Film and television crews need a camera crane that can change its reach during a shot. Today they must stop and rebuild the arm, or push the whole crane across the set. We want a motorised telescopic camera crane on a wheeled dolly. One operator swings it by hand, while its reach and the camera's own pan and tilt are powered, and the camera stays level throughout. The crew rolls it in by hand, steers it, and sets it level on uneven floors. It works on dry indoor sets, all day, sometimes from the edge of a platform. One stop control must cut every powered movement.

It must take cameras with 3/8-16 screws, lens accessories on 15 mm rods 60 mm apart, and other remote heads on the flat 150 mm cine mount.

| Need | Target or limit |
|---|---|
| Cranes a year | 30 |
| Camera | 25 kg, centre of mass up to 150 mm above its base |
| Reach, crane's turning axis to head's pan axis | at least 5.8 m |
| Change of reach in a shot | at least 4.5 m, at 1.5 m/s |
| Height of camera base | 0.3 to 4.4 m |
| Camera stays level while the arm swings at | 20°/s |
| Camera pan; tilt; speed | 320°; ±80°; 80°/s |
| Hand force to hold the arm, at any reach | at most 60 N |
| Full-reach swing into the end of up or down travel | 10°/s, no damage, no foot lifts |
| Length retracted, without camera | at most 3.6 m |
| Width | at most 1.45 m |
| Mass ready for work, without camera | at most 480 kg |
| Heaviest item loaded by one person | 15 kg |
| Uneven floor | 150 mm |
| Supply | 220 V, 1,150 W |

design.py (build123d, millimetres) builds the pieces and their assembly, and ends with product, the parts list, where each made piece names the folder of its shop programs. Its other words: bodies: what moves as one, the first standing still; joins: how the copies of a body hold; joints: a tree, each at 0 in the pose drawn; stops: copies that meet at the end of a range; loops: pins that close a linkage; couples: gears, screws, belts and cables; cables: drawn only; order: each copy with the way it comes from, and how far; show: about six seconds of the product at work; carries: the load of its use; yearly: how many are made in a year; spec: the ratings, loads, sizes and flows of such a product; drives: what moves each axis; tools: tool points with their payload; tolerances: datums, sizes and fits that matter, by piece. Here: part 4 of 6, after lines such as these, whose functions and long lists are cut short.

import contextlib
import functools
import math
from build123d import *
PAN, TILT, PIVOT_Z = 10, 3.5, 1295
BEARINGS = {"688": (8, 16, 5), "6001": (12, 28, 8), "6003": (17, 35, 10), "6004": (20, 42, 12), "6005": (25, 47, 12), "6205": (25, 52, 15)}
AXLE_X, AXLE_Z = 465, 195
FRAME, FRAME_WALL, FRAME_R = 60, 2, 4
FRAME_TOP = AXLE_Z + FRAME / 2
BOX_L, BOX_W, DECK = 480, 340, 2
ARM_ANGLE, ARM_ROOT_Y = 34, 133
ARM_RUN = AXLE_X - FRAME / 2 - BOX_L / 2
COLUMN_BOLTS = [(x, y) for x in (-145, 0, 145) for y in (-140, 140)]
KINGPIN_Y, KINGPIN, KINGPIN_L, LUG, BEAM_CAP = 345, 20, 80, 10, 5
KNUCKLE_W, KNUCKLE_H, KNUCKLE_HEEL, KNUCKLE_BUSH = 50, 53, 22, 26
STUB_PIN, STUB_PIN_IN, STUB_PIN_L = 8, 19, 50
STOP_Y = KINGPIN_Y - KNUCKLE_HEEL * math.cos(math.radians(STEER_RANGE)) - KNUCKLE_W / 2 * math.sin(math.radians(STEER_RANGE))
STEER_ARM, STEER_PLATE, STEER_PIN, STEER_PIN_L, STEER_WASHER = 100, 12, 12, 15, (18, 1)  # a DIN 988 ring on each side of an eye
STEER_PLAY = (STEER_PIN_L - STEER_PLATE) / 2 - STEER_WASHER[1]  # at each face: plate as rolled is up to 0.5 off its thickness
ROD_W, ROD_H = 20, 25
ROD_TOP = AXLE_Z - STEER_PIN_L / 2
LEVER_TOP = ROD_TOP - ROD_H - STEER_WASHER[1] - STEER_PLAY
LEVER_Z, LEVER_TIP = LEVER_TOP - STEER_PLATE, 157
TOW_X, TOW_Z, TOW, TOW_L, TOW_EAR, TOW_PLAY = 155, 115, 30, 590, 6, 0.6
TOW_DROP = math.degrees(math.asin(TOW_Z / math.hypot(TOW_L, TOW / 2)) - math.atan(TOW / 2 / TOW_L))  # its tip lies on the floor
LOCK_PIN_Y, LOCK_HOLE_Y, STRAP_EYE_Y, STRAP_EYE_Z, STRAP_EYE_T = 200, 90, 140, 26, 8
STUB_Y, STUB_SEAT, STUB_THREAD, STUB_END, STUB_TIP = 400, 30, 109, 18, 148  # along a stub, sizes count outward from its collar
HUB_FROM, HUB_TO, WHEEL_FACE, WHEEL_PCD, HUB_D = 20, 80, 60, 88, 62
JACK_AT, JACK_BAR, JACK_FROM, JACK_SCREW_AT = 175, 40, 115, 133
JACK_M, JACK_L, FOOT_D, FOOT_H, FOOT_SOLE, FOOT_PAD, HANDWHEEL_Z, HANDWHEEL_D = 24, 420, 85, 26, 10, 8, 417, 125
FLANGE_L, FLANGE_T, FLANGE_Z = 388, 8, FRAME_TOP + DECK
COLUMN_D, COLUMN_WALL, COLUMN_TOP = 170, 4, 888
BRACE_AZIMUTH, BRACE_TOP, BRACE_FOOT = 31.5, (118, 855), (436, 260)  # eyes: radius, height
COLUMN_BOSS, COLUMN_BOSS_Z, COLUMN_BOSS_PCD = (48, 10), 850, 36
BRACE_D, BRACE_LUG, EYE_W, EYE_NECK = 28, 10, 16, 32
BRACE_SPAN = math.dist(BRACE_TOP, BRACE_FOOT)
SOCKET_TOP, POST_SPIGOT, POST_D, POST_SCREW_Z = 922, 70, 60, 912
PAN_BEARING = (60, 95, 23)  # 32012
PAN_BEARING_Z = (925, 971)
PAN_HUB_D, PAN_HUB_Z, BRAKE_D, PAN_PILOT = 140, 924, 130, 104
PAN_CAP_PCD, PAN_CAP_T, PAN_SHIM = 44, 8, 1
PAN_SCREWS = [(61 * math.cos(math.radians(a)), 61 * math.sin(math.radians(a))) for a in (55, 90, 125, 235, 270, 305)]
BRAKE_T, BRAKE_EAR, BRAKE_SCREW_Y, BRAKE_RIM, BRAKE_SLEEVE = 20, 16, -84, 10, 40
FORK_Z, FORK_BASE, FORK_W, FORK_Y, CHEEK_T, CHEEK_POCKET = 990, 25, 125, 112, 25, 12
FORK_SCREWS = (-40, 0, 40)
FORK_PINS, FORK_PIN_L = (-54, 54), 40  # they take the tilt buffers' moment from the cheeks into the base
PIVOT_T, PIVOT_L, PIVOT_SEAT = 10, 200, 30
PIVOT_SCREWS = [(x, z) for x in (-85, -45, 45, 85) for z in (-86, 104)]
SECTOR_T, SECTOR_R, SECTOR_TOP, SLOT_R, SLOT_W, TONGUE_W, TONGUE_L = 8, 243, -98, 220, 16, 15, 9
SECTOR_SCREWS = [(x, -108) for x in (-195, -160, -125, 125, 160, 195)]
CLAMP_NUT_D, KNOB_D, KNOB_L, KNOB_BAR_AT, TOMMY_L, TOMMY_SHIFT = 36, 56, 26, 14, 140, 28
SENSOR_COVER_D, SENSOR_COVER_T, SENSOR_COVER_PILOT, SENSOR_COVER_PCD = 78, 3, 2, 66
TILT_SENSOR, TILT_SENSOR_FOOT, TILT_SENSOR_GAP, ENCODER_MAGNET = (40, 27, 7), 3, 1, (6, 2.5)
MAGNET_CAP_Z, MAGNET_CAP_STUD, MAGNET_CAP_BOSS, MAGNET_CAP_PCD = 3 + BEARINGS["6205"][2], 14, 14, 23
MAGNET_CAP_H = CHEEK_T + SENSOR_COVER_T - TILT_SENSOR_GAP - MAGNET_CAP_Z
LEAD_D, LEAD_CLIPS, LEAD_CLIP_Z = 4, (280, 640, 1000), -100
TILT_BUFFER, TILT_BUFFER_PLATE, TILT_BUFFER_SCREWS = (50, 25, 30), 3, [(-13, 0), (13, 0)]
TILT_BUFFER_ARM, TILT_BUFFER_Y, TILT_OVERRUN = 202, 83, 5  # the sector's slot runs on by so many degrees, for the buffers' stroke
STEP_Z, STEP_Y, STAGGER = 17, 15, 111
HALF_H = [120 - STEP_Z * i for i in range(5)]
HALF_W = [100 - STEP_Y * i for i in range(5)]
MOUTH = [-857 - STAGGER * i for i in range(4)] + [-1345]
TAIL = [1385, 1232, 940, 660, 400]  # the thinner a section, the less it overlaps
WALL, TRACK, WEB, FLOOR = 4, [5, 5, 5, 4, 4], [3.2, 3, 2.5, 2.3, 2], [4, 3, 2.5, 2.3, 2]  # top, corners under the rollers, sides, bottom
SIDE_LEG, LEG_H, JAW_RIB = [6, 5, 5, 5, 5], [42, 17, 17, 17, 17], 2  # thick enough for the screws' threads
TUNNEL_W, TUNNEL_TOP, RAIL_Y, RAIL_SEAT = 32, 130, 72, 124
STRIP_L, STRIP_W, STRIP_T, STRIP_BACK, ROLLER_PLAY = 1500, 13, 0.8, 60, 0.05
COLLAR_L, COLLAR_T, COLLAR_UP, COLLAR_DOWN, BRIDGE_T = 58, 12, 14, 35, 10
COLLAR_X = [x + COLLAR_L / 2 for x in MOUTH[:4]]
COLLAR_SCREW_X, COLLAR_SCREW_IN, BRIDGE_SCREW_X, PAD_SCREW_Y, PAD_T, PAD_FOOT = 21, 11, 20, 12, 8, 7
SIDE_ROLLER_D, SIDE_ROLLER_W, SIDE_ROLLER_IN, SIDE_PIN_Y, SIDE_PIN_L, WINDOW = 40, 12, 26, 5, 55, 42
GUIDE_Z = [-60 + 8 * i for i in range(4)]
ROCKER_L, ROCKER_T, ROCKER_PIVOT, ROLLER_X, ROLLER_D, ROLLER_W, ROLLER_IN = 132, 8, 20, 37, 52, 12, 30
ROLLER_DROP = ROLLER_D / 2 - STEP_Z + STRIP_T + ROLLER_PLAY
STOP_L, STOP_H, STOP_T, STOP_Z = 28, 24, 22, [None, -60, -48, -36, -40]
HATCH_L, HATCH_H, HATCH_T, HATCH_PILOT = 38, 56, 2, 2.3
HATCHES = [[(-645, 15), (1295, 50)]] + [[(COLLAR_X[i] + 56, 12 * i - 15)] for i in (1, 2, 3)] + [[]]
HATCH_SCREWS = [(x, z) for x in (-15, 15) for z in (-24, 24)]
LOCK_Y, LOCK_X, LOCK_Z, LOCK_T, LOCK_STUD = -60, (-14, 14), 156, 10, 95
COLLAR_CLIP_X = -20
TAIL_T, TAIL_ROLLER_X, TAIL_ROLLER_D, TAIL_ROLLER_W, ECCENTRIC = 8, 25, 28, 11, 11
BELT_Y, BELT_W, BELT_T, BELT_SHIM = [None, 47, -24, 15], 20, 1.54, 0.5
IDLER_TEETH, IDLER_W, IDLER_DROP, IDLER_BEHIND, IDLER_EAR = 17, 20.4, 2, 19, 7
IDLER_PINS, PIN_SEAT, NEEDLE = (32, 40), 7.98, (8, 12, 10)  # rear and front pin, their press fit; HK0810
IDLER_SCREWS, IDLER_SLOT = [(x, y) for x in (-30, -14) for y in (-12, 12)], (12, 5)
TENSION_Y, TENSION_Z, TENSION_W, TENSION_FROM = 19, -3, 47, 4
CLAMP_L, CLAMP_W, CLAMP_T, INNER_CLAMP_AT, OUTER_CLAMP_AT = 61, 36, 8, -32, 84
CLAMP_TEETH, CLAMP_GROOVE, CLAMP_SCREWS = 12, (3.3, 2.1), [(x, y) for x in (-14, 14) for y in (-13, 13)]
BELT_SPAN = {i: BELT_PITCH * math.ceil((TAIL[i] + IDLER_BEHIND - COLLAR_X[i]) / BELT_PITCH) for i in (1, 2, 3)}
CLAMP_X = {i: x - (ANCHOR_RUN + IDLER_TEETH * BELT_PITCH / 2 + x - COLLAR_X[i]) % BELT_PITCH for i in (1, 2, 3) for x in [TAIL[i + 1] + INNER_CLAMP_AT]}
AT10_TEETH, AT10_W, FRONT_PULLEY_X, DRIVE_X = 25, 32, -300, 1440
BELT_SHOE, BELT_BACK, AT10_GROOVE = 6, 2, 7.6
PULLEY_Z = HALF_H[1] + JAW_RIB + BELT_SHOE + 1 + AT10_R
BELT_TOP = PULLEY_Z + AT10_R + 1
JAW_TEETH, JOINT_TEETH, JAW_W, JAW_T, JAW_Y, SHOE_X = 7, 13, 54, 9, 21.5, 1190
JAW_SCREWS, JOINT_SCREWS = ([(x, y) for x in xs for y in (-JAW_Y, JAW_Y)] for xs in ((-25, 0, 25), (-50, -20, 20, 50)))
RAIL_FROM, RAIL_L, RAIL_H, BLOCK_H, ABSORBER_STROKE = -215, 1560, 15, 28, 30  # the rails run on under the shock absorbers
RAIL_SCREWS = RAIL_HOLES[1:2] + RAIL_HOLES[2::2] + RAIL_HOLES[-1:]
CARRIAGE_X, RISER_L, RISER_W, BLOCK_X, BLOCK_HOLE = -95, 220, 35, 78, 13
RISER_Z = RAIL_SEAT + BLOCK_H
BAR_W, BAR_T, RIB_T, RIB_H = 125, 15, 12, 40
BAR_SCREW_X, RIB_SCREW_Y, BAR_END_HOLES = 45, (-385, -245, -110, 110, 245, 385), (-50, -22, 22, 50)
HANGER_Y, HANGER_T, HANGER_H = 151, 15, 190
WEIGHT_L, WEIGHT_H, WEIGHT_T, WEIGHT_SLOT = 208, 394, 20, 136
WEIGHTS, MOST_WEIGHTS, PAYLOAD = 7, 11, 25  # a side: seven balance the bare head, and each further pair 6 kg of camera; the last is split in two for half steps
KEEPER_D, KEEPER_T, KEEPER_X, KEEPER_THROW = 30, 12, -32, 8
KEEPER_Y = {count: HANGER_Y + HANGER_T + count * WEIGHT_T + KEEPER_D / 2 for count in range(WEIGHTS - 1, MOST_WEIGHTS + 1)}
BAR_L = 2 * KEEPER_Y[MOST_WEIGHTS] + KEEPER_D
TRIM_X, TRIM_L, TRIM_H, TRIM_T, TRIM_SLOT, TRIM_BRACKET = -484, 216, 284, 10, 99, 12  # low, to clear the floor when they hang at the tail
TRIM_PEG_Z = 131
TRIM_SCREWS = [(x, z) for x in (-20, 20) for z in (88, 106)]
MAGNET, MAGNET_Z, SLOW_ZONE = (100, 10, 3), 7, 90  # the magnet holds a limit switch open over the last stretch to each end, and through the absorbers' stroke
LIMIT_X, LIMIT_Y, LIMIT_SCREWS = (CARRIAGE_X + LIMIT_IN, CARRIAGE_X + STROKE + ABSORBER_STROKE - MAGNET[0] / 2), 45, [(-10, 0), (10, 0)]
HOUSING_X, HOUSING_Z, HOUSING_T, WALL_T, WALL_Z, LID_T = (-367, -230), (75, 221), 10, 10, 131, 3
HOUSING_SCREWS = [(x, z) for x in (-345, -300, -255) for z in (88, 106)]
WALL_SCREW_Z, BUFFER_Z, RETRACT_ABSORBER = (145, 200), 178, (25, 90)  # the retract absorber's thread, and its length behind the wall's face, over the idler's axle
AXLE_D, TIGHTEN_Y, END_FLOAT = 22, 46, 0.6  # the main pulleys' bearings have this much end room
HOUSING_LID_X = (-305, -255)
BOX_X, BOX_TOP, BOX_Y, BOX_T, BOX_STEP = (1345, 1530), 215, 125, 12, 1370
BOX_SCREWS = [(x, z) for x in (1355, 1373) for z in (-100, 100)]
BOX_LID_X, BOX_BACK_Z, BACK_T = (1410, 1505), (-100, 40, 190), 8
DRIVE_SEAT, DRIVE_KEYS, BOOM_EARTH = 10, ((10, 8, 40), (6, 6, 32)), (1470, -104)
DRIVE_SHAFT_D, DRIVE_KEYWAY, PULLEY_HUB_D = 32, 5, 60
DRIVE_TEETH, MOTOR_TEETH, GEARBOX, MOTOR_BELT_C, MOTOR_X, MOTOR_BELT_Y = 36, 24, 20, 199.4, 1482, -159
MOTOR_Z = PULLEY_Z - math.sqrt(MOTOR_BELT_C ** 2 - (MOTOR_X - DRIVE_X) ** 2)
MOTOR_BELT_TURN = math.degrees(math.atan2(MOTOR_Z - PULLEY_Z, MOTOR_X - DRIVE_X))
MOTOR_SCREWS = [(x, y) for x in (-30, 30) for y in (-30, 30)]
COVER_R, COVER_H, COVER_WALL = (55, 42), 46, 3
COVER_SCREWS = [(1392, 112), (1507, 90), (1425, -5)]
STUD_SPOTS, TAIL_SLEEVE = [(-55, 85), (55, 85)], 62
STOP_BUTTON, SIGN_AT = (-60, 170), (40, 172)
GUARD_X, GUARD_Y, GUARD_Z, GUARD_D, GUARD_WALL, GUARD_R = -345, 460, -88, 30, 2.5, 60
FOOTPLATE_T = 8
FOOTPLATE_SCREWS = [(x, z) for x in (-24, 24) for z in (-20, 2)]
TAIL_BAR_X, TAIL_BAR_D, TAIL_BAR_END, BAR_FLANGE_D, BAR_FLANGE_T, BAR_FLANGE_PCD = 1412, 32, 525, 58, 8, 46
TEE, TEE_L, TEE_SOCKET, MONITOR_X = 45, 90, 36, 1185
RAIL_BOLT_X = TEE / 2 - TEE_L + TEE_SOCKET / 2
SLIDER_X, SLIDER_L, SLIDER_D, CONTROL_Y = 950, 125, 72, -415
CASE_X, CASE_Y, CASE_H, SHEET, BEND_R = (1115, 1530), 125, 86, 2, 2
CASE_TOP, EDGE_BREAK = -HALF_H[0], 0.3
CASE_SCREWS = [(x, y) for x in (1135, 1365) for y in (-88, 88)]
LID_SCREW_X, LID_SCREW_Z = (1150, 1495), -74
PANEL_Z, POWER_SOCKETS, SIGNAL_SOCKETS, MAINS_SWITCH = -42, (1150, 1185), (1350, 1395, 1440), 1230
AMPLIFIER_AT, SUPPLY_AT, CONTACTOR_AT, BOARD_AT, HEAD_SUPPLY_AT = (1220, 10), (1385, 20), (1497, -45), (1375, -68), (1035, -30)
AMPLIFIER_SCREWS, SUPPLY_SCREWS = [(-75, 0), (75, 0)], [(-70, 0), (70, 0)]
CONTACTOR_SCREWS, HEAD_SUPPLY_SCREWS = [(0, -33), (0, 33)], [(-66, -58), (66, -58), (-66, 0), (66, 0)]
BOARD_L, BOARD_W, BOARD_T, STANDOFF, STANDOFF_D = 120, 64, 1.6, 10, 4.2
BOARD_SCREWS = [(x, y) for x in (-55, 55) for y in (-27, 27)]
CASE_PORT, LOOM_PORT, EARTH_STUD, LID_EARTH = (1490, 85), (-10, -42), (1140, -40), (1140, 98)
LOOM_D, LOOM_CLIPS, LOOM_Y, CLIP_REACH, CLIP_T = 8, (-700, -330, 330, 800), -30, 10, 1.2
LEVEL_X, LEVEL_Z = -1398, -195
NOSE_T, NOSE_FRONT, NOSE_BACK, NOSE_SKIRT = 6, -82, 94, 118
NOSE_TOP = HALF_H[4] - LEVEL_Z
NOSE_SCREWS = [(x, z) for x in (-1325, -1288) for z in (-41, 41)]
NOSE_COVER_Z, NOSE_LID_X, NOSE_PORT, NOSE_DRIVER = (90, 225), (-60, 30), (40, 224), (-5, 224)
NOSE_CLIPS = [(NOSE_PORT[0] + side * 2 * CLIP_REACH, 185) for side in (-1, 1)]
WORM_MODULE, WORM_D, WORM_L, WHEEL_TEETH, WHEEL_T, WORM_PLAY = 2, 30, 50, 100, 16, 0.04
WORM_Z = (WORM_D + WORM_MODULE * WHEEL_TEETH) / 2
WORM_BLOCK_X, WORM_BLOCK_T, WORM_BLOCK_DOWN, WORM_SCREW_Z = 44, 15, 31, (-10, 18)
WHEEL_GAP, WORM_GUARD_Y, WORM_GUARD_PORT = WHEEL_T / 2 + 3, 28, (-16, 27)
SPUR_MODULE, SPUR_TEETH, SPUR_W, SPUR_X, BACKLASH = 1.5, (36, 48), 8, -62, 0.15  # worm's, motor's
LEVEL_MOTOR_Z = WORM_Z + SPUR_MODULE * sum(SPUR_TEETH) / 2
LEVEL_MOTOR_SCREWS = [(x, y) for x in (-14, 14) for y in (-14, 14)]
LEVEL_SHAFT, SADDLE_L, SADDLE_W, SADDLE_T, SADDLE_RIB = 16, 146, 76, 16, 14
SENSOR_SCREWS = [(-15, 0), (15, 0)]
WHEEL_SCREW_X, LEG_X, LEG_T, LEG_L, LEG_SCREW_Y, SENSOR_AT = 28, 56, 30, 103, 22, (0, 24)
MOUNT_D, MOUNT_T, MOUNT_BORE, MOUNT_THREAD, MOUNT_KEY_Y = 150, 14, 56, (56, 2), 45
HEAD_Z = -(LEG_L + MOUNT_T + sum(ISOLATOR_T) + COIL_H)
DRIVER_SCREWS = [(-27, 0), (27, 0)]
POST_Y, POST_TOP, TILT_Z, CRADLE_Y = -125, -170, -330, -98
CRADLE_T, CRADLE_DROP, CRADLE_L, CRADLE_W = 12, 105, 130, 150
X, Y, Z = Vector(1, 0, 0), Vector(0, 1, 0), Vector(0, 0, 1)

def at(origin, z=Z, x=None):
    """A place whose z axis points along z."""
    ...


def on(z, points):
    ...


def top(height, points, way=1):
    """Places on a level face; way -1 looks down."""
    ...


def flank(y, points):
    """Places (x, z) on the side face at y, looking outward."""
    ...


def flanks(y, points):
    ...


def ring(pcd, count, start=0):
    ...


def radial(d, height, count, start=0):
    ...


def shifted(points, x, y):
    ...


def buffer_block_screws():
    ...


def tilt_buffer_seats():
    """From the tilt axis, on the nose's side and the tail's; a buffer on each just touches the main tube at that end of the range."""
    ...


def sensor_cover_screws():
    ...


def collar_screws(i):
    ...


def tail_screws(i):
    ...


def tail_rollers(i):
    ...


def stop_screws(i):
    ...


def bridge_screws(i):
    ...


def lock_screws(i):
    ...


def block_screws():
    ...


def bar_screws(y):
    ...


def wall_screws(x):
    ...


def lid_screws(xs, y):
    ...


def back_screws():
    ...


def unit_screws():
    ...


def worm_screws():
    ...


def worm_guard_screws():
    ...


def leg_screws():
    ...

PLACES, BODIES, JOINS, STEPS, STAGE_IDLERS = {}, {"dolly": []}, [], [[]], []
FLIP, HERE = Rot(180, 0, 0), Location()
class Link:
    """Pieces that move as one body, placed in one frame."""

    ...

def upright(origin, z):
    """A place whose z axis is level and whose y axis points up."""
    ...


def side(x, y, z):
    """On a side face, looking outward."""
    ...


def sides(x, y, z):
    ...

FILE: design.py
def pair(x, y, z, thickness):
    """Two like plates on the faces at -y and y, both seen from the near side."""
    return [upright((x, -y, z), -Y), upright((x, y + thickness, z), -Y)]


DOLLY = Link("dolly", HERE)
FORK = Link("fork", Rot(0, 0, PAN))
PIVOT = FORK * Pos(0, 0, PIVOT_Z)
BOOM = PIVOT.carrying("boom") * Rot(0, TILT, 0)
TUBES = [BOOM] + [BOOM.carrying(f"section {i}") for i in range(1, 5)]
CARRIAGE = BOOM.carrying("carriage") * Pos(CARRIAGE_X, 0, 0)
NOSE = TUBES[4] * Pos(LEVEL_X, 0, LEVEL_Z)
MOUNT = NOSE.carrying("mount") * Rot(0, -TILT, 0)
HEAD = MOUNT.carrying("head") * Pos(0, 0, HEAD_Z)
TILT_DRIVE = HEAD * upright((0, CRADLE_Y, TILT_Z), Y)
CRADLE = HEAD.carrying("cradle") * Pos(0, 0, TILT_Z - CRADLE_DROP)
TOW_PIN = DOLLY.carrying("tow bar") * Pos(-AXLE_X - TOW_X, 0, TOW_Z)
CASE = BOOM * Pos(0, 0, CASE_TOP)
CORNERS = {f"{end} {hand}": (x, y) for end, x in (("front", -1), ("rear", 1)) for hand, y in (("left", -1), ("right", 1))}


def lay_chassis():
    frame = DOLLY * Pos(0, 0, AXLE_Z)
    near = frame.put("Side tube", Pos(0, (FRAME - BOX_W) / 2, 0))
    ends = {x: frame.put("End tube", Pos(x * (BOX_L - FRAME) / 2, 0, 0) * Rot(0, 0, 90 * x), weld=near) for x in (-1, 1)}
    far = frame.put("Side tube", Pos(0, (BOX_W - FRAME) / 2, 0) * Rot(0, 0, 180), weld=ends.values())
    for x, y in COLUMN_BOLTS:
        frame.put("Crush tube", Pos(x, y, -FRAME / 2), weld=near if y < 0 else far)
    DOLLY.put("Deck", Pos(0, 0, FRAME_TOP), weld=[near, far, *ends.values()])
    arms, middle = {}, ARM_ROOT_Y + ARM_RUN / 2 * math.tan(math.radians(ARM_ANGLE))
    for x, y in CORNERS.values():
        arms[x, y] = frame.put("Chassis arm", Pos(x * (BOX_L + ARM_RUN) / 2, y * middle, 0) * Rot(90 - 90 * x * y, 0, 0) * Rot(0, 0, ARM_ANGLE), weld=ends[x])
        (DOLLY * brace_plane(x, y)).put("Foot lug", Pos(*BRACE_FOOT, -BRACE_LUG / 2), Y, weld=arms[x, y])
    front, rear = (frame.put(name, Pos(x * AXLE_X, 0, 0) * Rot(0, 0, 90), weld=[arms[x, -1], arms[x, 1]]) for name, x in (("Front beam", -1), ("Rear beam", 1)))
    frame.put("Beam cap", sides(-AXLE_X, STOP_Y - BEAM_CAP, 0), weld=front)
    frame.put("Stub block", sides(AXLE_X, STUB_Y, 0), weld=rear)
    for y in (-1, 1):
        frame.put("Kingpin lug", [Pos(-AXLE_X, y * KINGPIN_Y, z) * Rot(0, 0, 90 * y) for z in (FRAME / 2, -FRAME / 2 - LUG)], X, weld=front)
    for x, beam in ((-AXLE_X, front), (AXLE_X, rear)):
        DOLLY.put("Strap eye", sides(x, STRAP_EYE_Y, FRAME_TOP + STRAP_EYE_Z), Y, weld=beam)
    DOLLY.put("Lever boss", Pos(-AXLE_X, 0, LEVER_TOP + STEER_PLAY), weld=front)
    DOLLY.put("Lock pin", Pos(-AXLE_X, LOCK_PIN_Y, FRAME_TOP), rests=front)


def brace_plane(x, y):
    """x points away from the column and y up."""
    turn = math.radians(BRACE_AZIMUTH)
    return upright((0, 0, 0), Vector(x * math.cos(turn), y * math.sin(turn), 0).cross(Z))


def lay_steering():
    for y, hand in ((-1, "left"), (1, "right")):
        pin = DOLLY * Pos(-AXLE_X, y * KINGPIN_Y, AXLE_Z)
        knuckle = pin.carrying(f"{hand} knuckle") * Rot(90 - 90 * y, 0, 0)
        with knuckle.aside(f"{hand} knuckle", Y):
            body = knuckle.put("Knuckle")
            knuckle.put("Steering arm", Pos(0, 0, -STEER_PLATE / 2), -X, weld=body)
            knuckle.put("Kingpin bush", top(KNUCKLE_H / 2, [(0, 0)]) + top(-KNUCKLE_H / 2, [(0, 0)], -1), travel=20, press=body)
        pin.put("Kingpin", Pos(0, 0, FRAME / 2 + LUG), travel=110)
        pin.put("Lock nut M16", Pos(0, 0, -FRAME / 2 - LUG) * FLIP, travel=30)
    lever = DOLLY.carrying("steering lever") * Pos(-AXLE_X, 0, LEVER_Z)
    rod = DOLLY.carrying("track rod") * Pos(-AXLE_X - STEER_ARM, 0, ROD_TOP)
    ears = TOW_PIN.carrying("steering lever")
    with lever.aside("steering lever", -Z, 40):
        body = lever.put("Steering lever")
        ears.put("Tow ear", pair(0, TOW / 2 + TOW_PLAY, 0, TOW_EAR), -Y, weld=body)
    lever.put("Kingpin", Pos(0, 0, KINGPIN_L), travel=110)
    lever.put("Lock nut M16", FLIP, travel=30)
    rod.put("Track rod", HERE, -X, 120)
    for number, seat in enumerate(top(0, [(0, -KINGPIN_Y), (0, KINGPIN_Y)]) + top(-ROD_H, [(0, 0)], -1), 1):
        eye = rod * seat
        eye.put("Steering washer", HERE, -X, 50)
        with eye.aside(f"steering pin {number}", Z, 35):
            eye.put("Steering pin", Pos(0, 0, STEER_PIN_L))
            eye.put("Steering washer", Pos(0, 0, STEER_PIN_L - STEER_WASHER[1]), -Z, 35)
    bar = TOW_PIN * Rot(0, -TOW_DROP, 0)
    with TOW_PIN.aside("tow bar", -X):
        bar.put("Tow loop", weld=bar.put("Tow bar"))
    ears.screws("Hex", 10, 55, flank(-TOW / 2 - TOW_PLAY - TOW_EAR, [(0, 0)]))
    ears.put("Lock nut M10", flank(TOW / 2 + TOW_PLAY + TOW_EAR, [(0, 0)]), travel=20)


def stub_of(corner):
    x, y = CORNERS[corner]
    return Link("dolly" if x > 0 else corner.split()[1] + " knuckle", side(x * AXLE_X, y * STUB_Y, AXLE_Z))

def lay_wheel(corner):
    (x, y), stub, width = CORNERS[corner], stub_of(corner), BEARINGS["6005"][2]
    wheel, jack = stub.carrying(f"{corner} wheel"), Link(f"{corner} jack", Pos(x * AXLE_X, y * (STUB_Y + JACK_AT), 0))
    seat = f"{'Stub block' if x > 0 else 'Knuckle'}-{1 + (y > 0)}"
    axle = stub.put("Stub axle", travel=40, press=seat)
    stub.put("Spring pin", at((-y * STUB_PIN_L / 2, 0, -STUB_PIN_IN), X * -y), travel=60, press=[seat, axle])
    with stub.aside(f"{corner} hub", Z, 160):
        wheel.put("Wheel hub")
        wheel.bearing("6005", Pos(0, 0, HUB_FROM), stub.body, -Z)
        stub.put("Hub spacer", Pos(0, 0, HUB_FROM + width))
        wheel.bearing("6005", Pos(0, 0, HUB_TO - width), stub.body)
    stub.put("Shim ring", Pos(0, 0, HUB_TO))
    stub.put("Axle nut", Pos(0, 0, HUB_TO + 2))
    with stub.aside(f"{corner} wheel", Z, 190):
        wheel.put("Tyre", in_place="opened", press=wheel.put("Rim"))  # levered over the rim and held by its air
    wheel.screws("Cap", 10, 25, top(WHEEL_FACE + 12, ring(WHEEL_PCD, 4, 45)))
    with stub.aside(f"{corner} jack", Z, 50):
        stub.put("Jack nut")
        foot = jack.copy("Jack foot", Pos(0, 0, FOOT_PAD))
        jack.step([jack.copy("Jack spindle", Pos(0, 0, FOOT_PAD + FOOT_SOLE + JACK_L)), foot], -Z, 280)
        jack.put("Foot pad", HERE, -Z, 20, glue=foot)
        jack.put("Thin nut M24", Pos(0, 0, HANDWHEEL_Z - 12), travel=50)
        jack.put("Handwheel", Pos(0, 0, HANDWHEEL_Z) * Rot(0, 0, 180 if x > 0 else -80), travel=40)
    stub.screws("Cap", 8, 25, [at((0, JACK_BAR / 2, JACK_SCREW_AT), Y)])


def lay_column():
    with DOLLY.aside("column"):
        tube = DOLLY.put("Column tube", Pos(0, 0, FLANGE_Z + FLANGE_T), weld=DOLLY.put("Column flange", Pos(0, 0, FLANGE_Z)))
        DOLLY.put("Column head", Pos(0, 0, COLUMN_TOP), weld=tube)
        for x, y in CORNERS.values():
            (DOLLY * brace_plane(x, y)).put("Column lug", Pos(*BRACE_TOP, -BRACE_LUG / 2), X, weld=tube)
        cover = DOLLY * Rot(0, 0, 5) * side(0, -COLUMN_D / 2, COLUMN_BOSS_Z)
        cover.put("Column boss", weld=tube)
        cover.screws("Button", 4, 8, top(COLUMN_BOSS[1], ring(COLUMN_BOSS_PCD, 6)))
    DOLLY.screws("Hex", 10, 90, top(FLANGE_Z + FLANGE_T, COLUMN_BOLTS))
    DOLLY.put("Lock nut M10", top(AXLE_Z - FRAME / 2, COLUMN_BOLTS, -1), travel=25)
    slope = math.degrees(math.atan2(BRACE_TOP[0] - BRACE_FOOT[0], BRACE_TOP[1] - BRACE_FOOT[1]))
    for corner, (x, y) in CORNERS.items():
        plane, way = DOLLY * brace_plane(x, y), -x * y
        rod = plane * Pos(*BRACE_FOOT, way * (BRACE_LUG + EYE_W) / 2) * Rot(0, 0, -slope) * Rot(-90, 0, 0)
        with plane.aside(f"{corner} brace", Z * way, 30):
            rod.put("Brace", Pos(0, 0, EYE_NECK))
            rod.put("Thin nut M12", [Pos(0, 0, EYE_NECK) * FLIP, Pos(0, 0, BRACE_SPAN - EYE_NECK)], travel=15)
            rod.put("Rod end", [FLIP, Pos(0, 0, BRACE_SPAN)], travel=30)
        plane.screws("Hex", 12, 40, top(way * (BRACE_LUG / 2 + EYE_W), [BRACE_FOOT, BRACE_TOP], way))
        plane.put("Lock nut M12", top(-way * BRACE_LUG / 2, [BRACE_FOOT, BRACE_TOP], -way), travel=18)
    DOLLY.put("Pan post", Pos(0, 0, SOCKET_TOP))
    DOLLY.screws("Cap", 8, 45, radial(PAN_HUB_D, POST_SCREW_Z, 6))
    DOLLY.put("Brake collar", Pos(0, 0, SOCKET_TOP), travel=100)
    DOLLY.step([DOLLY.copy("Pan bearing cone", Pos(0, 0, PAN_BEARING_Z[0])), FORK.copy("Pan bearing cup", Pos(0, 0, PAN_BEARING_Z[0]))])
    FORK.put("Pan hub", Pos(0, 0, PAN_HUB_Z))
    upper = Pos(0, 0, PAN_BEARING_Z[1] + PAN_BEARING[2])
    DOLLY.step([DOLLY.copy("Pan bearing cone", upper * FLIP), FORK.copy("Pan bearing cup", upper * FLIP)])
    DOLLY.put("Pan shim", upper * Pos(0, 0, -PAN_SHIM))
    DOLLY.put("Pan cap", upper)
    (DOLLY * upper).screws("Sunk", 8, 20, top(PAN_CAP_T, ring(PAN_CAP_PCD, 3)))
    brake = DOLLY * at((BRAKE_EAR, BRAKE_SCREW_Y, SOCKET_TOP + BRAKE_T / 2), X)
    brake.put("Brake sleeve")
    brake.put("Brake knob", Pos(0, 0, BRAKE_SLEEVE))
    blocks = [PIVOT * Pos(0, y, 0) for y in (-TILT_BUFFER_Y, TILT_BUFFER_Y)]
    with FORK.aside("fork base"):
        FORK.put("Fork base", Pos(0, 0, FORK_Z))
        for link in blocks:
            link.put("Buffer block", travel=20)
        FORK.screws("Cap", 8, 25, top(FORK_Z + 10, buffer_block_screws(), -1))
    FORK.screws("Cap", 8, 30, top(FORK_Z + FORK_BASE - 10, PAN_SCREWS))
    for seat in [link * place for place in tilt_buffer_seats() for link in blocks]:
        bonded = [seat.copy("Tilt buffer plate"), seat.copy("Tilt buffer")]
        seat.step(bonded, travel=20)
        JOINS.append([*bonded, "glue"])  # as sold: the polyurethane is cast onto its primed plate
        seat.put("Cap screw M5x16", top(TILT_BUFFER_PLATE, TILT_BUFFER_SCREWS), travel=50)


def lay_tube(i):
    """A tube with its track strips and, but for the main tube, the rollers at its tail, with an idler on sections 1 to 3."""
    link, w, h = TUBES[i], HALF_W[i], HALF_H[i]
    tube = link.put(f"Section {i}" if i else "Main tube")
    for y in (-1, 1):
        if i < 4:
            link.put("Track strip", Pos(TAIL[i] - STRIP_BACK - STRIP_L, y * (w - 6 - STRIP_W / 2), h - TRACK[i] - STRIP_T), path=[-Z * 3, X * (STRIP_L + STRIP_BACK + 20)], glue=tube)
        if i:
            link.put("Track strip", Pos(COLLAR_X[0] - STAGGER * i + ROCKER_L / 2, y * (w + STEP_Y - ROLLER_IN), -h - STRIP_T), -Z, 10, glue=tube)
    if not i:
        return
    face = w - SIDE_LEG[i]
    link.put(f"Tail plate {i}", pair(TAIL[i], face - TAIL_T, 0, TAIL_T), X)
    link.screws("Button", 5, 12, flanks(w, shifted(tail_screws(i), TAIL[i], 0)))
    upper, lower = shifted(tail_rollers(i), TAIL[i], 0)
    link.put("Tail roller", flanks(face, [upper]), travel=15)
    link.put("Eccentric roller", flanks(face, [lower]), travel=25)
    link.put("Lock nut M8", [place * FLIP for place in flanks(face - TAIL_T, [lower])], travel=13)
    link.put("Glide", flanks(HALF_W[i - 1] - WEB[i - 1] - 0.1, [(TAIL[i] + TAIL_ROLLER_X, 0)]), travel=32)
    link.put("Thin nut M10", [place * FLIP for place in flanks(face - TAIL_T, [(TAIL[i] + TAIL_ROLLER_X, 0)])], travel=12)
    if i < 4:
        seat, fork = link * Pos(TAIL[i], BELT_Y[i], h), link * Pos(COLLAR_X[i] + BELT_SPAN[i] - IDLER_BEHIND, BELT_Y[i], h)
        with fork.aside(f"rear idler {i}", Z, 30):
            lay_idler(f"rear stage idler {i}", fork * Pos(IDLER_BEHIND, 0, -IDLER_DROP), fork.put("Idler fork"), X, IDLER_PINS[0])
        seat.screws("Button", 4, 10, top(6, IDLER_SCREWS))
        seat.screws("Set", 5, 25, on(X, [(25, y, TENSION_Z) for y in (-TENSION_Y, TENSION_Y)]))


def lay_idler(group, centre, fork, way, pin):
    middle = centre * upright((0, 0, 0), -Y)
    turning = middle.carrying(group)
    STAGE_IDLERS.append((group, centre))
    with centre.aside(group, way, 30):
        wheel = turning.put("Stage idler")
        turning.put("Needle bearing", [HERE, FLIP], travel=15, press=wheel)
    middle.put(f"Hardened pin 8x{pin}", Pos(0, 0, -pin / 2), travel=45, press=fork)


def lay_collar(i):
    link, w, h = TUBES[i] * Pos(COLLAR_X[i], 0, 0), HALF_W[i], HALF_H[i]
    for place in sides(0, w, 0):
        cheek = link * place
        with cheek.aside(f"cheek {i + 1} {'near' if place.position.Y < 0 else 'far'}", Z, 30):
            cheek.put(f"Collar cheek {i + 1}")
            axis = cheek * at((0, h, SIDE_PIN_Y + ROLLER_PLAY), Y, X)
            roller = axis.put("Side roller", Pos(0, 0, -SIDE_ROLLER_IN - SIDE_ROLLER_W / 2), -Y, 40)
            axis.put("Dowel 6x55", Pos(0, 0, COLLAR_UP - SIDE_PIN_L - 0.1), travel=60, press=roller)
        cheek.screws("Sunk", 5, 18, top(COLLAR_T, collar_screws(i)))
        cheek.put("Guide screw", Pos(0, GUIDE_Z[i], 30 - STEP_Y + ROLLER_PLAY), travel=35)
    for place in sides(0, w - ROCKER_T, -h):
        with link.aside(f"rocker {i + 1} {'near' if place.position.Y < 0 else 'far'}", -Z, 50):
            (link * place).put("Rocker")
            (link * place).put("Bottom roller", top(0, [(-ROLLER_X, -ROLLER_DROP), (ROLLER_X, -ROLLER_DROP)], -1), travel=15)
    link.put(f"Collar tie {i + 1}", upright((0, w - ROCKER_T, -h - ROCKER_PIVOT), -Y), -Y, 40)
    link.screws("Sunk", 8, 35, flanks(w + COLLAR_T, [(0, -h - ROCKER_PIVOT)]))
    bridge = link * Pos(0, 0, h + COLLAR_UP)
    with bridge.aside(f"bridge {i + 1}", Z, 60):
        body = bridge.put(f"Collar bridge {i + 1}")
        if i:
            lay_idler(f"front stage idler {i}", link * Pos(0, BELT_Y[i], h - IDLER_DROP), body, -Z, IDLER_PINS[1])
        pad = bridge * upright((-COLLAR_L / 2, 0, BRIDGE_T / 2), -X)
        pad.put("Top pad", travel=20)
        pad.screws("Cap", 4, 16, top(PAD_T, [(-PAD_SCREW_Y, 0), (PAD_SCREW_Y, 0)]))
        if i < 2:
            bridge.put(("Lock lug", "Lock post")[i], upright((LOCK_X[i] - LOCK_T / 2, LOCK_Y, BRIDGE_T), X), Y, 20)
            bridge.screws("Cap", 4, (30, 45)[i], top(LOCK_Z + 8 - h - COLLAR_UP, lock_screws(i)))
    bridge.screws("Cap", 5, 16, top(BRIDGE_T - 5, bridge_screws(i)))
    lay_clips(TUBES[i], [collar_clip(i)])


def collar_clip(i):
    return Pos(COLLAR_X[i] + COLLAR_CLIP_X, -HALF_W[i] - COLLAR_T / 2, -HALF_H[i] - COLLAR_DOWN) * FLIP


def lay_clips(link, places, name="Loom clip"):
    link.put(name, places, travel=20)
    link.screws("Button", 4, 6, [place * Pos(0, 0, CLIP_T) for place in places])


def lay_telescope(i):
    """Tube i with all that slides in it. Each belt's clamp is fitted to the inner section, and its anchor once the outer tube is on."""
    lay_tube(i)
    if i == 4:
        return
    link, inner, h = TUBES[i], TUBES[i + 1], HALF_H[i]
    with link.aside(f"sections {i + 1} to 4", -X, TAIL[i + 1] - MOUTH[i] + 80):
        lay_telescope(i + 1)
        if i:
            clamp = inner * Pos(CLAMP_X[i], BELT_Y[i], HALF_H[i + 1])
            clamp.put("Belt shim", travel=20)
            clamp.put("Belt clamp", Pos(0, 0, BELT_SHIM + BELT_T), travel=20)
            clamp.screws("Sunk", 4, 14, top(BELT_SHIM + BELT_T + CLAMP_T, CLAMP_SCREWS))
        else:
            shoe = inner * Pos(SHOE_X, 0, HALF_H[1] + JAW_RIB)
            shoe.put("Belt shoe", travel=20)
            shoe.put("Section jaw", Pos(0, 0, BELT_SHOE), travel=20)
            shoe.screws("Button", 5, 20, top(BELT_SHOE + JAW_T, JAW_SCREWS))
    if i < 3:
        anchor = link * Pos(MOUTH[i] + OUTER_CLAMP_AT, BELT_Y[i + 1], h)
        for name, depth in (("Belt shim", BELT_SHIM), ("Belt anchor", BELT_SHIM + BELT_T + CLAMP_T)):
            anchor.put(name, Pos(0, 0, -WALL - depth), path=[-X * (OUTER_CLAMP_AT + CLAMP_L), Z * 40])
        anchor.screws("Sunk", 4, 14, top(0, CLAMP_SCREWS))


def lay_collars():
    for i in range(4):
        lay_collar(i)
        if i:
            TUBES[i].put(f"Stage belt {i}", Pos(COLLAR_X[i], BELT_Y[i], HALF_H[i] - IDLER_DROP), in_place="threaded")
        for x, z in HATCHES[i]:
            hatch = TUBES[i] * side(x, -HALF_W[i], z)
            hatch.put("Hatch", travel=20)
            hatch.put("Sheet screw", top(HATCH_T, HATCH_SCREWS), travel=10)
    for i in range(1, 5):
        TUBES[i].put("Stop block", sides(MOUTH[i - 1] - STOP_L / 2, HALF_W[i], STOP_Z[i]), travel=30)
        TUBES[i].screws("Cap", 4, 20, flanks(HALF_W[i] + STOP_T - 6, stop_screws(i)))
    TUBES[1].put("Lock knob", at((COLLAR_X[0] + LOCK_X[0] - LOCK_T / 2 - 2 - LOCK_STUD, LOCK_Y, LOCK_Z), -X), travel=100)


def lay_pivots():
    w = HALF_W[0]
    for place in sides(0, w, 0):
        link = BOOM * place
        with link.aside(f"pivot {'near' if place.position.Y < 0 else 'far'}", Z, 20):
            link.put("Tilt axle", HERE, -Z, 40, press=link.put("Pivot plate"))
        link.screws("Sunk", 6, 16, top(PIVOT_T, PIVOT_SCREWS))
    near = BOOM * side(0, -w, 0)
    near.put("Tilt sector", travel=20)
    near.screws("Button", 5, 14, top(SECTOR_T, SECTOR_SCREWS))


def lay_guards():
    rails = BOOM * Pos(GUARD_X, 0, GUARD_Z)
    with rails.aside("guard rails", Z, 320):
        near = rails.put("Guard rail", FLIP)
        rails.put("Rail foot", side(0, -HALF_W[0], 0), -Z, 20, weld=near)
        hoop = rails.put("Front hoop", weld=near)
        far = rails.put("Guard rail", HERE, -Z, weld=hoop)
        rails.put("Rail foot", side(0, HALF_W[0], 0), -Z, 20, weld=far)
    rails.screws("Cap", 6, 14, flanks(HALF_W[0] + FOOTPLATE_T, FOOTPLATE_SCREWS))
    slider = BOOM * upright((SLIDER_X - SLIDER_L / 2, -GUARD_Y, GUARD_Z), X)
    slider.put("Slider", travel=520)
    slider.put("Slider knob", at((0, GUARD_D / 2 + 30, SLIDER_L / 2), Y), travel=35)
    BOOM.put("Monitor", Pos(MONITOR_X, -GUARD_Y, GUARD_Z), X, 300, clamp=near)


def lay_tail():
    w, outer, shaft = HALF_W[0], BOX_Y + BOX_T, BOOM.carrying("drive shaft") * upright((DRIVE_X, 0, PULLEY_Z), -Y)
    motor, near_far = BOOM * upright((MOTOR_X, -BOX_Y, MOTOR_Z), -Y), pair(0, BOX_Y, 0, BOX_T)
    rotor, pulleys = motor.carrying("servo shaft"), Pos(0, 0, -MOTOR_BELT_Y)
    BOOM.put("Box spacer", [upright((0, -w, 0), -Y), upright((0, BOX_Y, 0), -Y)], X)
    BOOM.put("Far side", near_far[1], -Z)
    BOOM.screws("Cap", 6, 45, flank(outer, BOX_SCREWS))
    BOOM.screws("Button", 4, 8, [at((BOOM_EARTH[0], BOX_Y, BOOM_EARTH[1]), -Y)])
    BOOM.put("Buffer wall", upright((TAIL[0], 0, 0), X), Y, 100)
    with shaft.aside("drive shaft", Z, 30):
        body = shaft.put("Drive shaft")
        shaft.put("Key 10x8x40", at((DRIVE_SHAFT_D / 2 - DRIVE_KEYWAY, 0, 7), X, Z), travel=15)
        shaft.put("Belt pulley", HERE, -Z, 180)
        shaft.screws("Set", 6, 10, [at((0, DRIVE_SHAFT_D / 2 + 10, 26), Y)])
        shaft.carrying("boom").bearing("6004", Pos(0, 0, END_FLOAT - BOX_Y - DRIVE_SEAT), shaft.body, -Z, shaft=body)
        shaft.carrying("boom").bearing("6004", Pos(0, 0, BOX_Y + DRIVE_SEAT - BEARINGS["6004"][2]), shaft.body, Z, 70, shaft=body)
    with BOOM.aside("servo", -Y, 280):
        BOOM.put("Drive side", near_far[0])
        motor.step([motor.copy("Servo"), rotor.copy("Servo shaft")], -Z)
        motor.put("Washer M6", top(BOX_T - 8, MOTOR_SCREWS), travel=15)
        motor.screws("Cap", 6, 16, top(BOX_T - 8 + 1.6, MOTOR_SCREWS))
    BOOM.screws("Cap", 6, 45, flank(-outer, BOX_SCREWS))
    BOOM.screws("Sunk", 5, 20, flanks(outer, wall_screws(TAIL[0] + WALL_T / 2)))
    bars = BOOM * Pos(TAIL_BAR_X, 0, GUARD_Z)
    with bars.aside("tail frame", X, 200):
        near = bars.put("Tail bar", side(0, -outer - BAR_FLANGE_T, 0))
        hoops = [bars.put("Upper hoop", weld=near), bars.put("Lower hoop", FLIP, weld=near)]
        far = bars.put("Tail bar", side(0, outer + BAR_FLANGE_T, 0), travel=300, weld=hoops)
        for place, bar in zip(sides(0, outer, 0), (near, far)):
            bars.put("Bar flange", place, -Z, 20, weld=bar)
        bars.put("Hand control", Pos(0, CONTROL_Y, 0), -Y, 160, clamp=near)
        for y in (-1, 1):
            bars.put("Rail tee", Pos(0, y * GUARD_Y, 0), Y * y, 120)
    for y in (-1, 1):
        for turn in (0, 120, 240):
            (bars * side(0, y * (outer + BAR_FLANGE_T), 0) * Rot(0, 0, turn)).put("Cap screw M6x20", Pos(0, BAR_FLANGE_PCD / 2, 0), path=[Z * 30, Y * 60])
    bars.screws("Cap", 6, 45, top(-TEE / 2, [(x, y) for x in (0, RAIL_BOLT_X) for y in (-GUARD_Y, GUARD_Y)], -1))
    for place, bar in zip(sides(0, TAIL_BAR_END, 0), (near, far)):
        bars.put("Tube plug", place, travel=20, press=bar)
    shaft.put("Key 6x6x32", pulleys * at((6.5, 0, 0), X, Z), travel=15)
    for link, name in ((shaft * pulleys, "Large pulley"), (rotor * Pos(0, 0, -BOX_Y) * pulleys, "Motor pulley")):
        link.put(name, travel=50)
        link.put("Set screw M5x10", [at((0, 20, 0), Y)], travel=40)
    (BOOM * upright((DRIVE_X, MOTOR_BELT_Y, PULLEY_Z), -Y)).put("Motor belt", Rot(0, 0, MOTOR_BELT_TURN), in_place="wound")
    cover = BOOM * side(0, -outer, 0)
    cover.put("Belt cover", travel=60)
    cover.screws("Cap", 4, 50, top(COVER_H - 4, COVER_SCREWS))
    BOOM.put("Shock absorber", on(-X, [(TAIL[0], y, BUFFER_Z) for y in (-RAIL_Y, RAIL_Y)]), travel=15)


def lay_main_belt():
    w, (x0, x1) = HALF_W[0], HOUSING_X
    axle = BOOM * upright((FRONT_PULLEY_X, 0, PULLEY_Z), -Y)
    idler = axle.carrying("idler pulley")
    for place, way in zip(pair(0, w, 0, HOUSING_T), (Z, -Z)):
        BOOM.put("Housing side", place, way, 30)
    BOOM.screws("Cap", 6, 16, flanks(w + HOUSING_T, HOUSING_SCREWS))
    with BOOM.aside("idler pulley", path=[Z * 30, X * 30, Z * 150]):
        idler.put("Idler pulley")
        idler.bearing("6003", Pos(0, 0, -19), "boom", -Z)
        idler.bearing("6003", Pos(0, 0, 19 - BEARINGS["6003"][2]), "boom")
        axle.put("Idler axle", HERE, -Z, 130)
        axle.put("Idler sleeve", Pos(0, 0, 19), travel=90)
    BOOM.screws("Cap", 10, 25, flanks(w + HOUSING_T, [(FRONT_PULLEY_X, PULLEY_Z)]))
    BOOM.put("Housing front", upright((x0, 0, 0), X), -Z, 100)
    BOOM.screws("Cap", 5, 20, flanks(w + HOUSING_T, wall_screws(x0 + WALL_T / 2)))
    with BOOM.aside("housing back", Z, 100):
        BOOM.put("Housing back", upright((x1 - WALL_T, 0, 0), X))
        BOOM.put("Retract absorber", on(X, [(x1, y, BUFFER_Z) for y in (-RAIL_Y, RAIL_Y)]), travel=RETRACT_ABSORBER[1] + 5)
    BOOM.screws("Cap", 5, 20, flanks(w + HOUSING_T, wall_screws(x1 - WALL_T / 2)))
    axle.put("Main belt", in_place="threaded")
    BOOM.put("Thin nut M8", on(X, [(x1, y, PULLEY_Z) for y in (-TIGHTEN_Y, TIGHTEN_Y)]), travel=10)
    BOOM.screws("Hex", 8, 70, on(X, [(FRONT_PULLEY_X + AXLE_D / 2 + 70, y, PULLEY_Z) for y in (-TIGHTEN_Y, TIGHTEN_Y)]))
    for name, z, screws in (("Housing lid", HOUSING_Z[1], lid_screws(HOUSING_LID_X, w + HOUSING_T / 2)), ("Box lid", BOX_TOP, lid_screws(BOX_LID_X, BOX_Y + BOX_T / 2))):
        BOOM.put(name, Pos(0, 0, z), travel=15)
        BOOM.screws("Button", 4, 10, top(z + LID_T, screws))
    back = BOOM * upright((BOX_X[1], 0, 0), X)
    with back.aside("back plate"):
        back.put("Speed sign", Pos(*SIGN_AT, BACK_T), travel=15, glue=back.put("Box back"))
        back.put("Stop button", Pos(*STOP_BUTTON, BACK_T), travel=50)
        back.put("Panel nut M22", Pos(*STOP_BUTTON, 0) * FLIP, travel=45)
    back.screws("Button", 4, 16, top(BACK_T, back_screws()))
    back.put("Tail sleeve", top(BACK_T, STUD_SPOTS), travel=15)
    back.put("Tail knob", top(BACK_T + TAIL_SLEEVE, STUD_SPOTS), travel=75)


def lay_carriage():
    for y in (-RAIL_Y, RAIL_Y):
        BOOM.step([BOOM.copy("Guide rail", Pos(RAIL_FROM + RAIL_L / 2, y, RAIL_SEAT))] + [CARRIAGE.copy("Guide block", Pos(x, y, RAIL_SEAT)) for x in (-BLOCK_X, BLOCK_X)])
        BOOM.screws("Cap", 4, 16, top(RAIL_SEAT + RAIL_H - 5.3, [(x, y) for x in RAIL_SCREWS]))
        riser = CARRIAGE * Pos(0, y, RISER_Z)
        body = riser.put("Carriage riser", Rot(0, 0, 180 * (y < 0)))
        riser.screws("Cap", 4, 30, top(26, block_screws()))
    CARRIAGE.put("Limit magnet", upright((0, RAIL_Y - RISER_W / 2 - 1 + MAGNET[2], RISER_Z + MAGNET_Z), -Y), travel=10, glue=body)
    for x in LIMIT_X:
        sensor = BOOM * Pos(x, LIMIT_Y, HALF_H[0])
        sensor.put("Limit sensor")
        sensor.screws("Cap", 3, 8, top(4, LIMIT_SCREWS))


def lay_weights():
    bar, hanger = CARRIAGE * Pos(0, 0, BELT_TOP), HANGER_Y + HANGER_T / 2
    with bar.aside("weight bar", Z, 260):
        body = bar.put("Weight bar")
        bar.put("Weight rib", upright((-RIB_T / 2, 0, BAR_T), X), Y)
        bar.screws("Sunk", 6, 25, top(0, [(0, y) for y in RIB_SCREW_Y], -1))
        bar.put("Weight hanger", sides(0, HANGER_Y, 0), -Y)
        bar.screws("Sunk", 8, 30, top(BAR_T, bar_screws(hanger)))
    bar.screws("Sunk", 8, 30, top(BAR_T, bar_screws(RAIL_Y)))
    bar.put("Carriage jaw", FLIP, path=[Z * 5, X * 200])
    bar.screws("Cap", 5, 25, top(BAR_T, JOINT_SCREWS))
    for name, k in [("Weight", k) for k in range(WEIGHTS - 1)] + [("Thin weight", WEIGHTS - 1), ("Thin weight", WEIGHTS - 0.5)]:
        y = HANGER_Y + HANGER_T + k * WEIGHT_T
        bar.put(name, sides(0, y, BAR_T - WEIGHT_SLOT), path=[Z * (BAR_L / 2 + 1 - y), Y * WEIGHT_H], rests=body)
    keepers = [(KEEPER_X, -KEEPER_Y[WEIGHTS]), (KEEPER_X, KEEPER_Y[WEIGHTS])]
    bar.put("Weight keeper", top(BAR_T, keepers), travel=15)
    bar.screws("Cap", 8, 25, top(BAR_T + KEEPER_T, keepers))
    for place in sides(TRIM_X, HALF_W[0], 0):
        trim = BOOM * place
        trim.put("Trim bracket", travel=20)
        trim.screws("Sunk", 6, 18, top(TRIM_BRACKET, TRIM_SCREWS))
        trim.put("Trim weight", Pos(0, TRIM_PEG_Z + 6 - TRIM_SLOT, TRIM_BRACKET), travel=20)
        trim.put("Trim washer", Pos(0, TRIM_PEG_Z, TRIM_BRACKET + TRIM_T), travel=20)
        trim.screws("Cap", 12, 30, top(TRIM_BRACKET + TRIM_T + 8, [(0, TRIM_PEG_Z)]))


def lay_tilt_sensor(cheek, axle):
    face, (bottom, *others) = CHEEK_T + SENSOR_COVER_T, sensor_cover_screws()
    cap = axle.put("Magnet cap", Pos(0, 0, MAGNET_CAP_Z), travel=30)
    axle.put("Encoder magnet", Pos(0, 0, MAGNET_CAP_Z + MAGNET_CAP_H - ENCODER_MAGNET[1]), travel=10, glue=cap)
    cheek.put("Sensor cover", Pos(0, 0, CHEEK_T), travel=15)
    cheek.put("Tilt sensor", Pos(0, 0, face), travel=15)
    cheek.screws("Cap", 3, 8, top(face + TILT_SENSOR_FOOT, SENSOR_SCREWS))
    cheek.put("Lead clip", Pos(*bottom, face) * Rot(0, 0, 90), travel=20)
    cheek.screws("Button", 4, 10, top(face, others) + top(face + CLIP_T, [bottom]))
    lay_clips(BOOM, [side(x, HALF_W[0], LEAD_CLIP_Z) * Rot(0, 0, 180) for x in LEAD_CLIPS], "Lead clip")


def lay_fork():
    clamp = PIVOT * side(0, -HALF_W[0], -SLOT_R)
    clamp.put("Clamp nut", HERE, -Z, 45)
    clamp.put("Brake washer", Pos(0, 0, SECTOR_T), travel=20)
    for place in sides(0, FORK_Y, 0):
        cheek, axle = PIVOT * place, BOOM * place
        body, level = cheek.put("Fork cheek", travel=30), FORK_Z + FORK_BASE / 2 - PIVOT_Z
        cheek.put(f"Hardened pin 8x{FORK_PIN_L}", top(CHEEK_T - FORK_PIN_L, [(x, level) for x in FORK_PINS]), travel=45, press=[body, "Fork base-1"])
        cheek.screws("Cap", 10, 35, top(CHEEK_T - 10, [(x, level) for x in FORK_SCREWS]))
        cheek.bearing("6205", Pos(0, 0, 3), "boom", travel=30)
        if place.position.Y < 0:
            axle.put("Axle cap", Pos(0, 0, 3 + BEARINGS["6205"][2]), travel=15)
            axle.screws("Sunk", 8, 20, top(CHEEK_T, [(0, 0)]))
        else:
            lay_tilt_sensor(cheek, axle)
    knob = clamp * Pos(0, 0, FORK_Y - HALF_W[0] + CHEEK_T - CHEEK_POCKET)
    knob.put("Tilt knob", travel=50)
    bar = knob * at((TOMMY_SHIFT, 0, CHEEK_POCKET + KNOB_BAR_AT), X)
    bar.put("Tommy bar", travel=110)
    bar.put("Ball knob", top(TOMMY_L / 2 - 12, [(0, 0)]) + top(12 - TOMMY_L / 2, [(0, 0)], -1), travel=20)


def lay_electrics():
    board, panel = CASE * Pos(*BOARD_AT, 0) * FLIP, [(("Mains inlet", "Inlet plug"), 22, POWER_SOCKETS[0]), (("Mains outlet", "Outlet plug"), 22, POWER_SOCKETS[1]), (("Mains switch",), 22, MAINS_SWITCH)]
    panel += [(("Signal socket", "Signal plug")[:1 + (x != SIGNAL_SOCKETS[-1])], 16, x) for x in SIGNAL_SOCKETS]
    with CASE.aside("case", -Z, 30):
        case = CASE.put("Case")
        CASE.put("Press nut", top(0, unit_screws()), travel=10, press=case)
        board.put("Standoff", top(0, BOARD_SCREWS), -Z, 15, press=case)
    CASE.screws("Button", 4, 6, top(-SHEET, CASE_SCREWS, -1))
    for names, m, x in panel:
        CASE.step([CASE.copy(name, at((x, -CASE_Y, PANEL_Z), -Y)) for name in names], -Y, 40)
        CASE.put(f"Panel nut M{m}", at((x, SHEET - CASE_Y, PANEL_Z), Y), travel=32)
    CASE.screws("Button", 4, 10, flank(CASE_Y, [EARTH_STUD]))
    CASE.put("Earth nut", at((EARTH_STUD[0], CASE_Y - SHEET, EARTH_STUD[1]), -Y), travel=15)
    for name, spot, screws in (("Amplifier", AMPLIFIER_AT, AMPLIFIER_SCREWS), ("Control supply", SUPPLY_AT, SUPPLY_SCREWS), ("Contactor", CONTACTOR_AT, CONTACTOR_SCREWS)):
        link = CASE * Pos(*spot, -SHEET) * FLIP
        link.put(name, travel=90)
        link.screws("Cap", 4, 10, top(4, screws))
    board.put("Main board", Pos(0, 0, STANDOFF), travel=90)
    board.screws("Cap", 3, 8, top(STANDOFF + BOARD_T, BOARD_SCREWS))
    CASE.put("Motor grommet", Pos(*CASE_PORT, 0), -Z, 20, snap=case)
    with CASE.aside("case lid", -Z, 95):
        lid = CASE.put("Case lid")
        CASE.put("Press nut", [place * FLIP for place in flanks(CASE_Y - 2 * SHEET, [(x, LID_SCREW_Z) for x in LID_SCREW_X])], travel=10, press=lid)
        CASE.screws("Button", 4, 10, top(-CASE_H, [LID_EARTH], -1))
        CASE.put("Earth nut", Pos(*LID_EARTH, SHEET - CASE_H), travel=15)
    CASE.screws("Button", 4, 6, flanks(CASE_Y, [(x, LID_SCREW_Z) for x in LID_SCREW_X]))
    CASE.put("Loom grommet", at((CASE_X[0], *LOOM_PORT), -X), travel=20, snap=lid)
    CASE.put("Head supply", Pos(HEAD_SUPPLY_AT[0], HEAD_SUPPLY_AT[1] - 29, 0) * FLIP, travel=30)
    CASE.screws("Cap", 4, 8, top(-4, shifted(HEAD_SUPPLY_SCREWS, *HEAD_SUPPLY_AT), -1))
    lay_clips(CASE, [Pos(x, LOOM_Y - CLIP_REACH, 0) * Rot(0, 180, 0) for x in LOOM_CLIPS])

def lay_nose():
    w, outer = HALF_W[4], HALF_W[4] + NOSE_T
    worm, motor = NOSE.carrying("worm") * at((0, 0, WORM_Z), -X, -Z) * Rot(0, 0, -TILT * WHEEL_TEETH), NOSE * upright((-WORM_BLOCK_X, 0, LEVEL_MOTOR_Z), -X)
    spindle = motor.carrying("level motor shaft") * Rot(0, 0, 90 + 180 / SPUR_TEETH[1])
    with NOSE.aside("worm drive", -X, 200):
        worm.put("Worm")
        for way in (1, -1):
            end = NOSE * upright((-way * WORM_BLOCK_X, 0, WORM_Z), -X * way)
            end.bearing("6001", HERE, "worm", travel=45)
            end.put("Motor block" if way > 0 else "Worm block", travel=45)
        motor.step([motor.copy("Level motor"), spindle.copy("Level motor shaft")], -Z, 40)
        motor.screws("Cap", 4, 16, top(WORM_BLOCK_T - 5, LEVEL_MOTOR_SCREWS))
        for link, name in ((worm * Pos(0, 0, -SPUR_X), "Worm gear"), (spindle * Pos(0, 0, -SPUR_X - WORM_BLOCK_X), "Motor gear")):
            link.put(name, travel=25)
            link.screws("Set", 4, 8, [at((12, 0, 1.5 * SPUR_W), X)])
        guard = NOSE * Pos(0, 0, WORM_Z - WORM_BLOCK_DOWN - SHEET)
        guard.put("Bay grommet", top(0, [WORM_GUARD_PORT], -1), travel=15, snap=guard.put("Worm guard", HERE, -Z, 15))
        guard.screws("Button", 4, 8, top(0, worm_guard_screws(), -1))
    for place, y, way in zip(pair(0, w, 0, NOSE_T), (-w, w), (Z, -Z)):
        with (NOSE * place).aside(f"nose side {'near' if y < 0 else 'far'}", way, 30):
            cheek = NOSE.put("Nose side", place)
            NOSE.put("Level bush", upright((0, y, 0), -Y * math.copysign(1, y)), travel=15, press=cheek)
            if y < 0:
                NOSE.put("Nose grommet", flank(-outer, [NOSE_PORT]), travel=15, snap=cheek)
                lay_clips(NOSE, [at((x, -outer, z), -Y, Z * math.copysign(1, x - NOSE_PORT[0])) for x, z in NOSE_CLIPS])
            else:
                driver = NOSE * upright((NOSE_DRIVER[0], y, NOSE_DRIVER[1]), -Y)
                driver.put("Motor driver", travel=20)
                driver.screws("Cap", 3, 10, top(4, DRIVER_SCREWS))
        NOSE.screws("Button", 5, 12, flank(math.copysign(outer, y), shifted(NOSE_SCREWS, -LEVEL_X, -LEVEL_Z)))
        NOSE.screws("Button", 6, 16, flank(math.copysign(outer, y), worm_screws()))
    with MOUNT.aside("mount", -Z, 150):
        MOUNT.put("Saddle")
        MOUNT.put("Worm wheel", upright((0, 0, 0), -Y), Y, 20)
        MOUNT.screws("Cap", 8, 20, top(8, [(-WHEEL_SCREW_X, 0), (WHEEL_SCREW_X, 0)], -1))
        sensor = MOUNT * Pos(*SENSOR_AT, SADDLE_T)
        sensor.put("Level sensor", way=Y, travel=30)
        sensor.screws("Cap", 3, 10, top(4, SENSOR_SCREWS))
        MOUNT.put("Mount leg", [Pos(LEG_X, 0, 0), Pos(-LEG_X, 0, 0) * Rot(0, 0, 180)], -Z, 20)
        MOUNT.screws("Cap", 8, 20, top(SADDLE_T - 8, leg_screws()))
    MOUNT.put("Level shaft", at((0, 0, 0), -Y, -Z), travel=110)
    MOUNT.screws("Set", 6, 8, top(-7 - 8, [(0, 0)], -1))
    MOUNT.put("Mount plate", Pos(0, 0, -LEG_L - MOUNT_T), -Z, 20)
    MOUNT.screws("Sunk", 8, 25, top(-LEG_L - MOUNT_T, leg_screws(), -1))
    NOSE.put("Nose lid", Pos(0, 0, NOSE_TOP), travel=20)
    NOSE.screws("Button", 3, 8, top(NOSE_TOP + LID_T, lid_screws(NOSE_LID_X, w + NOSE_T / 2)))
    front = NOSE * at((NOSE_FRONT, 0, 0), -X, Z)
    front.put("Nose front", travel=20)
    front.screws("Button", 3, 8, top(LID_T, lid_screws(NOSE_COVER_Z, w + NOSE_T / 2)))
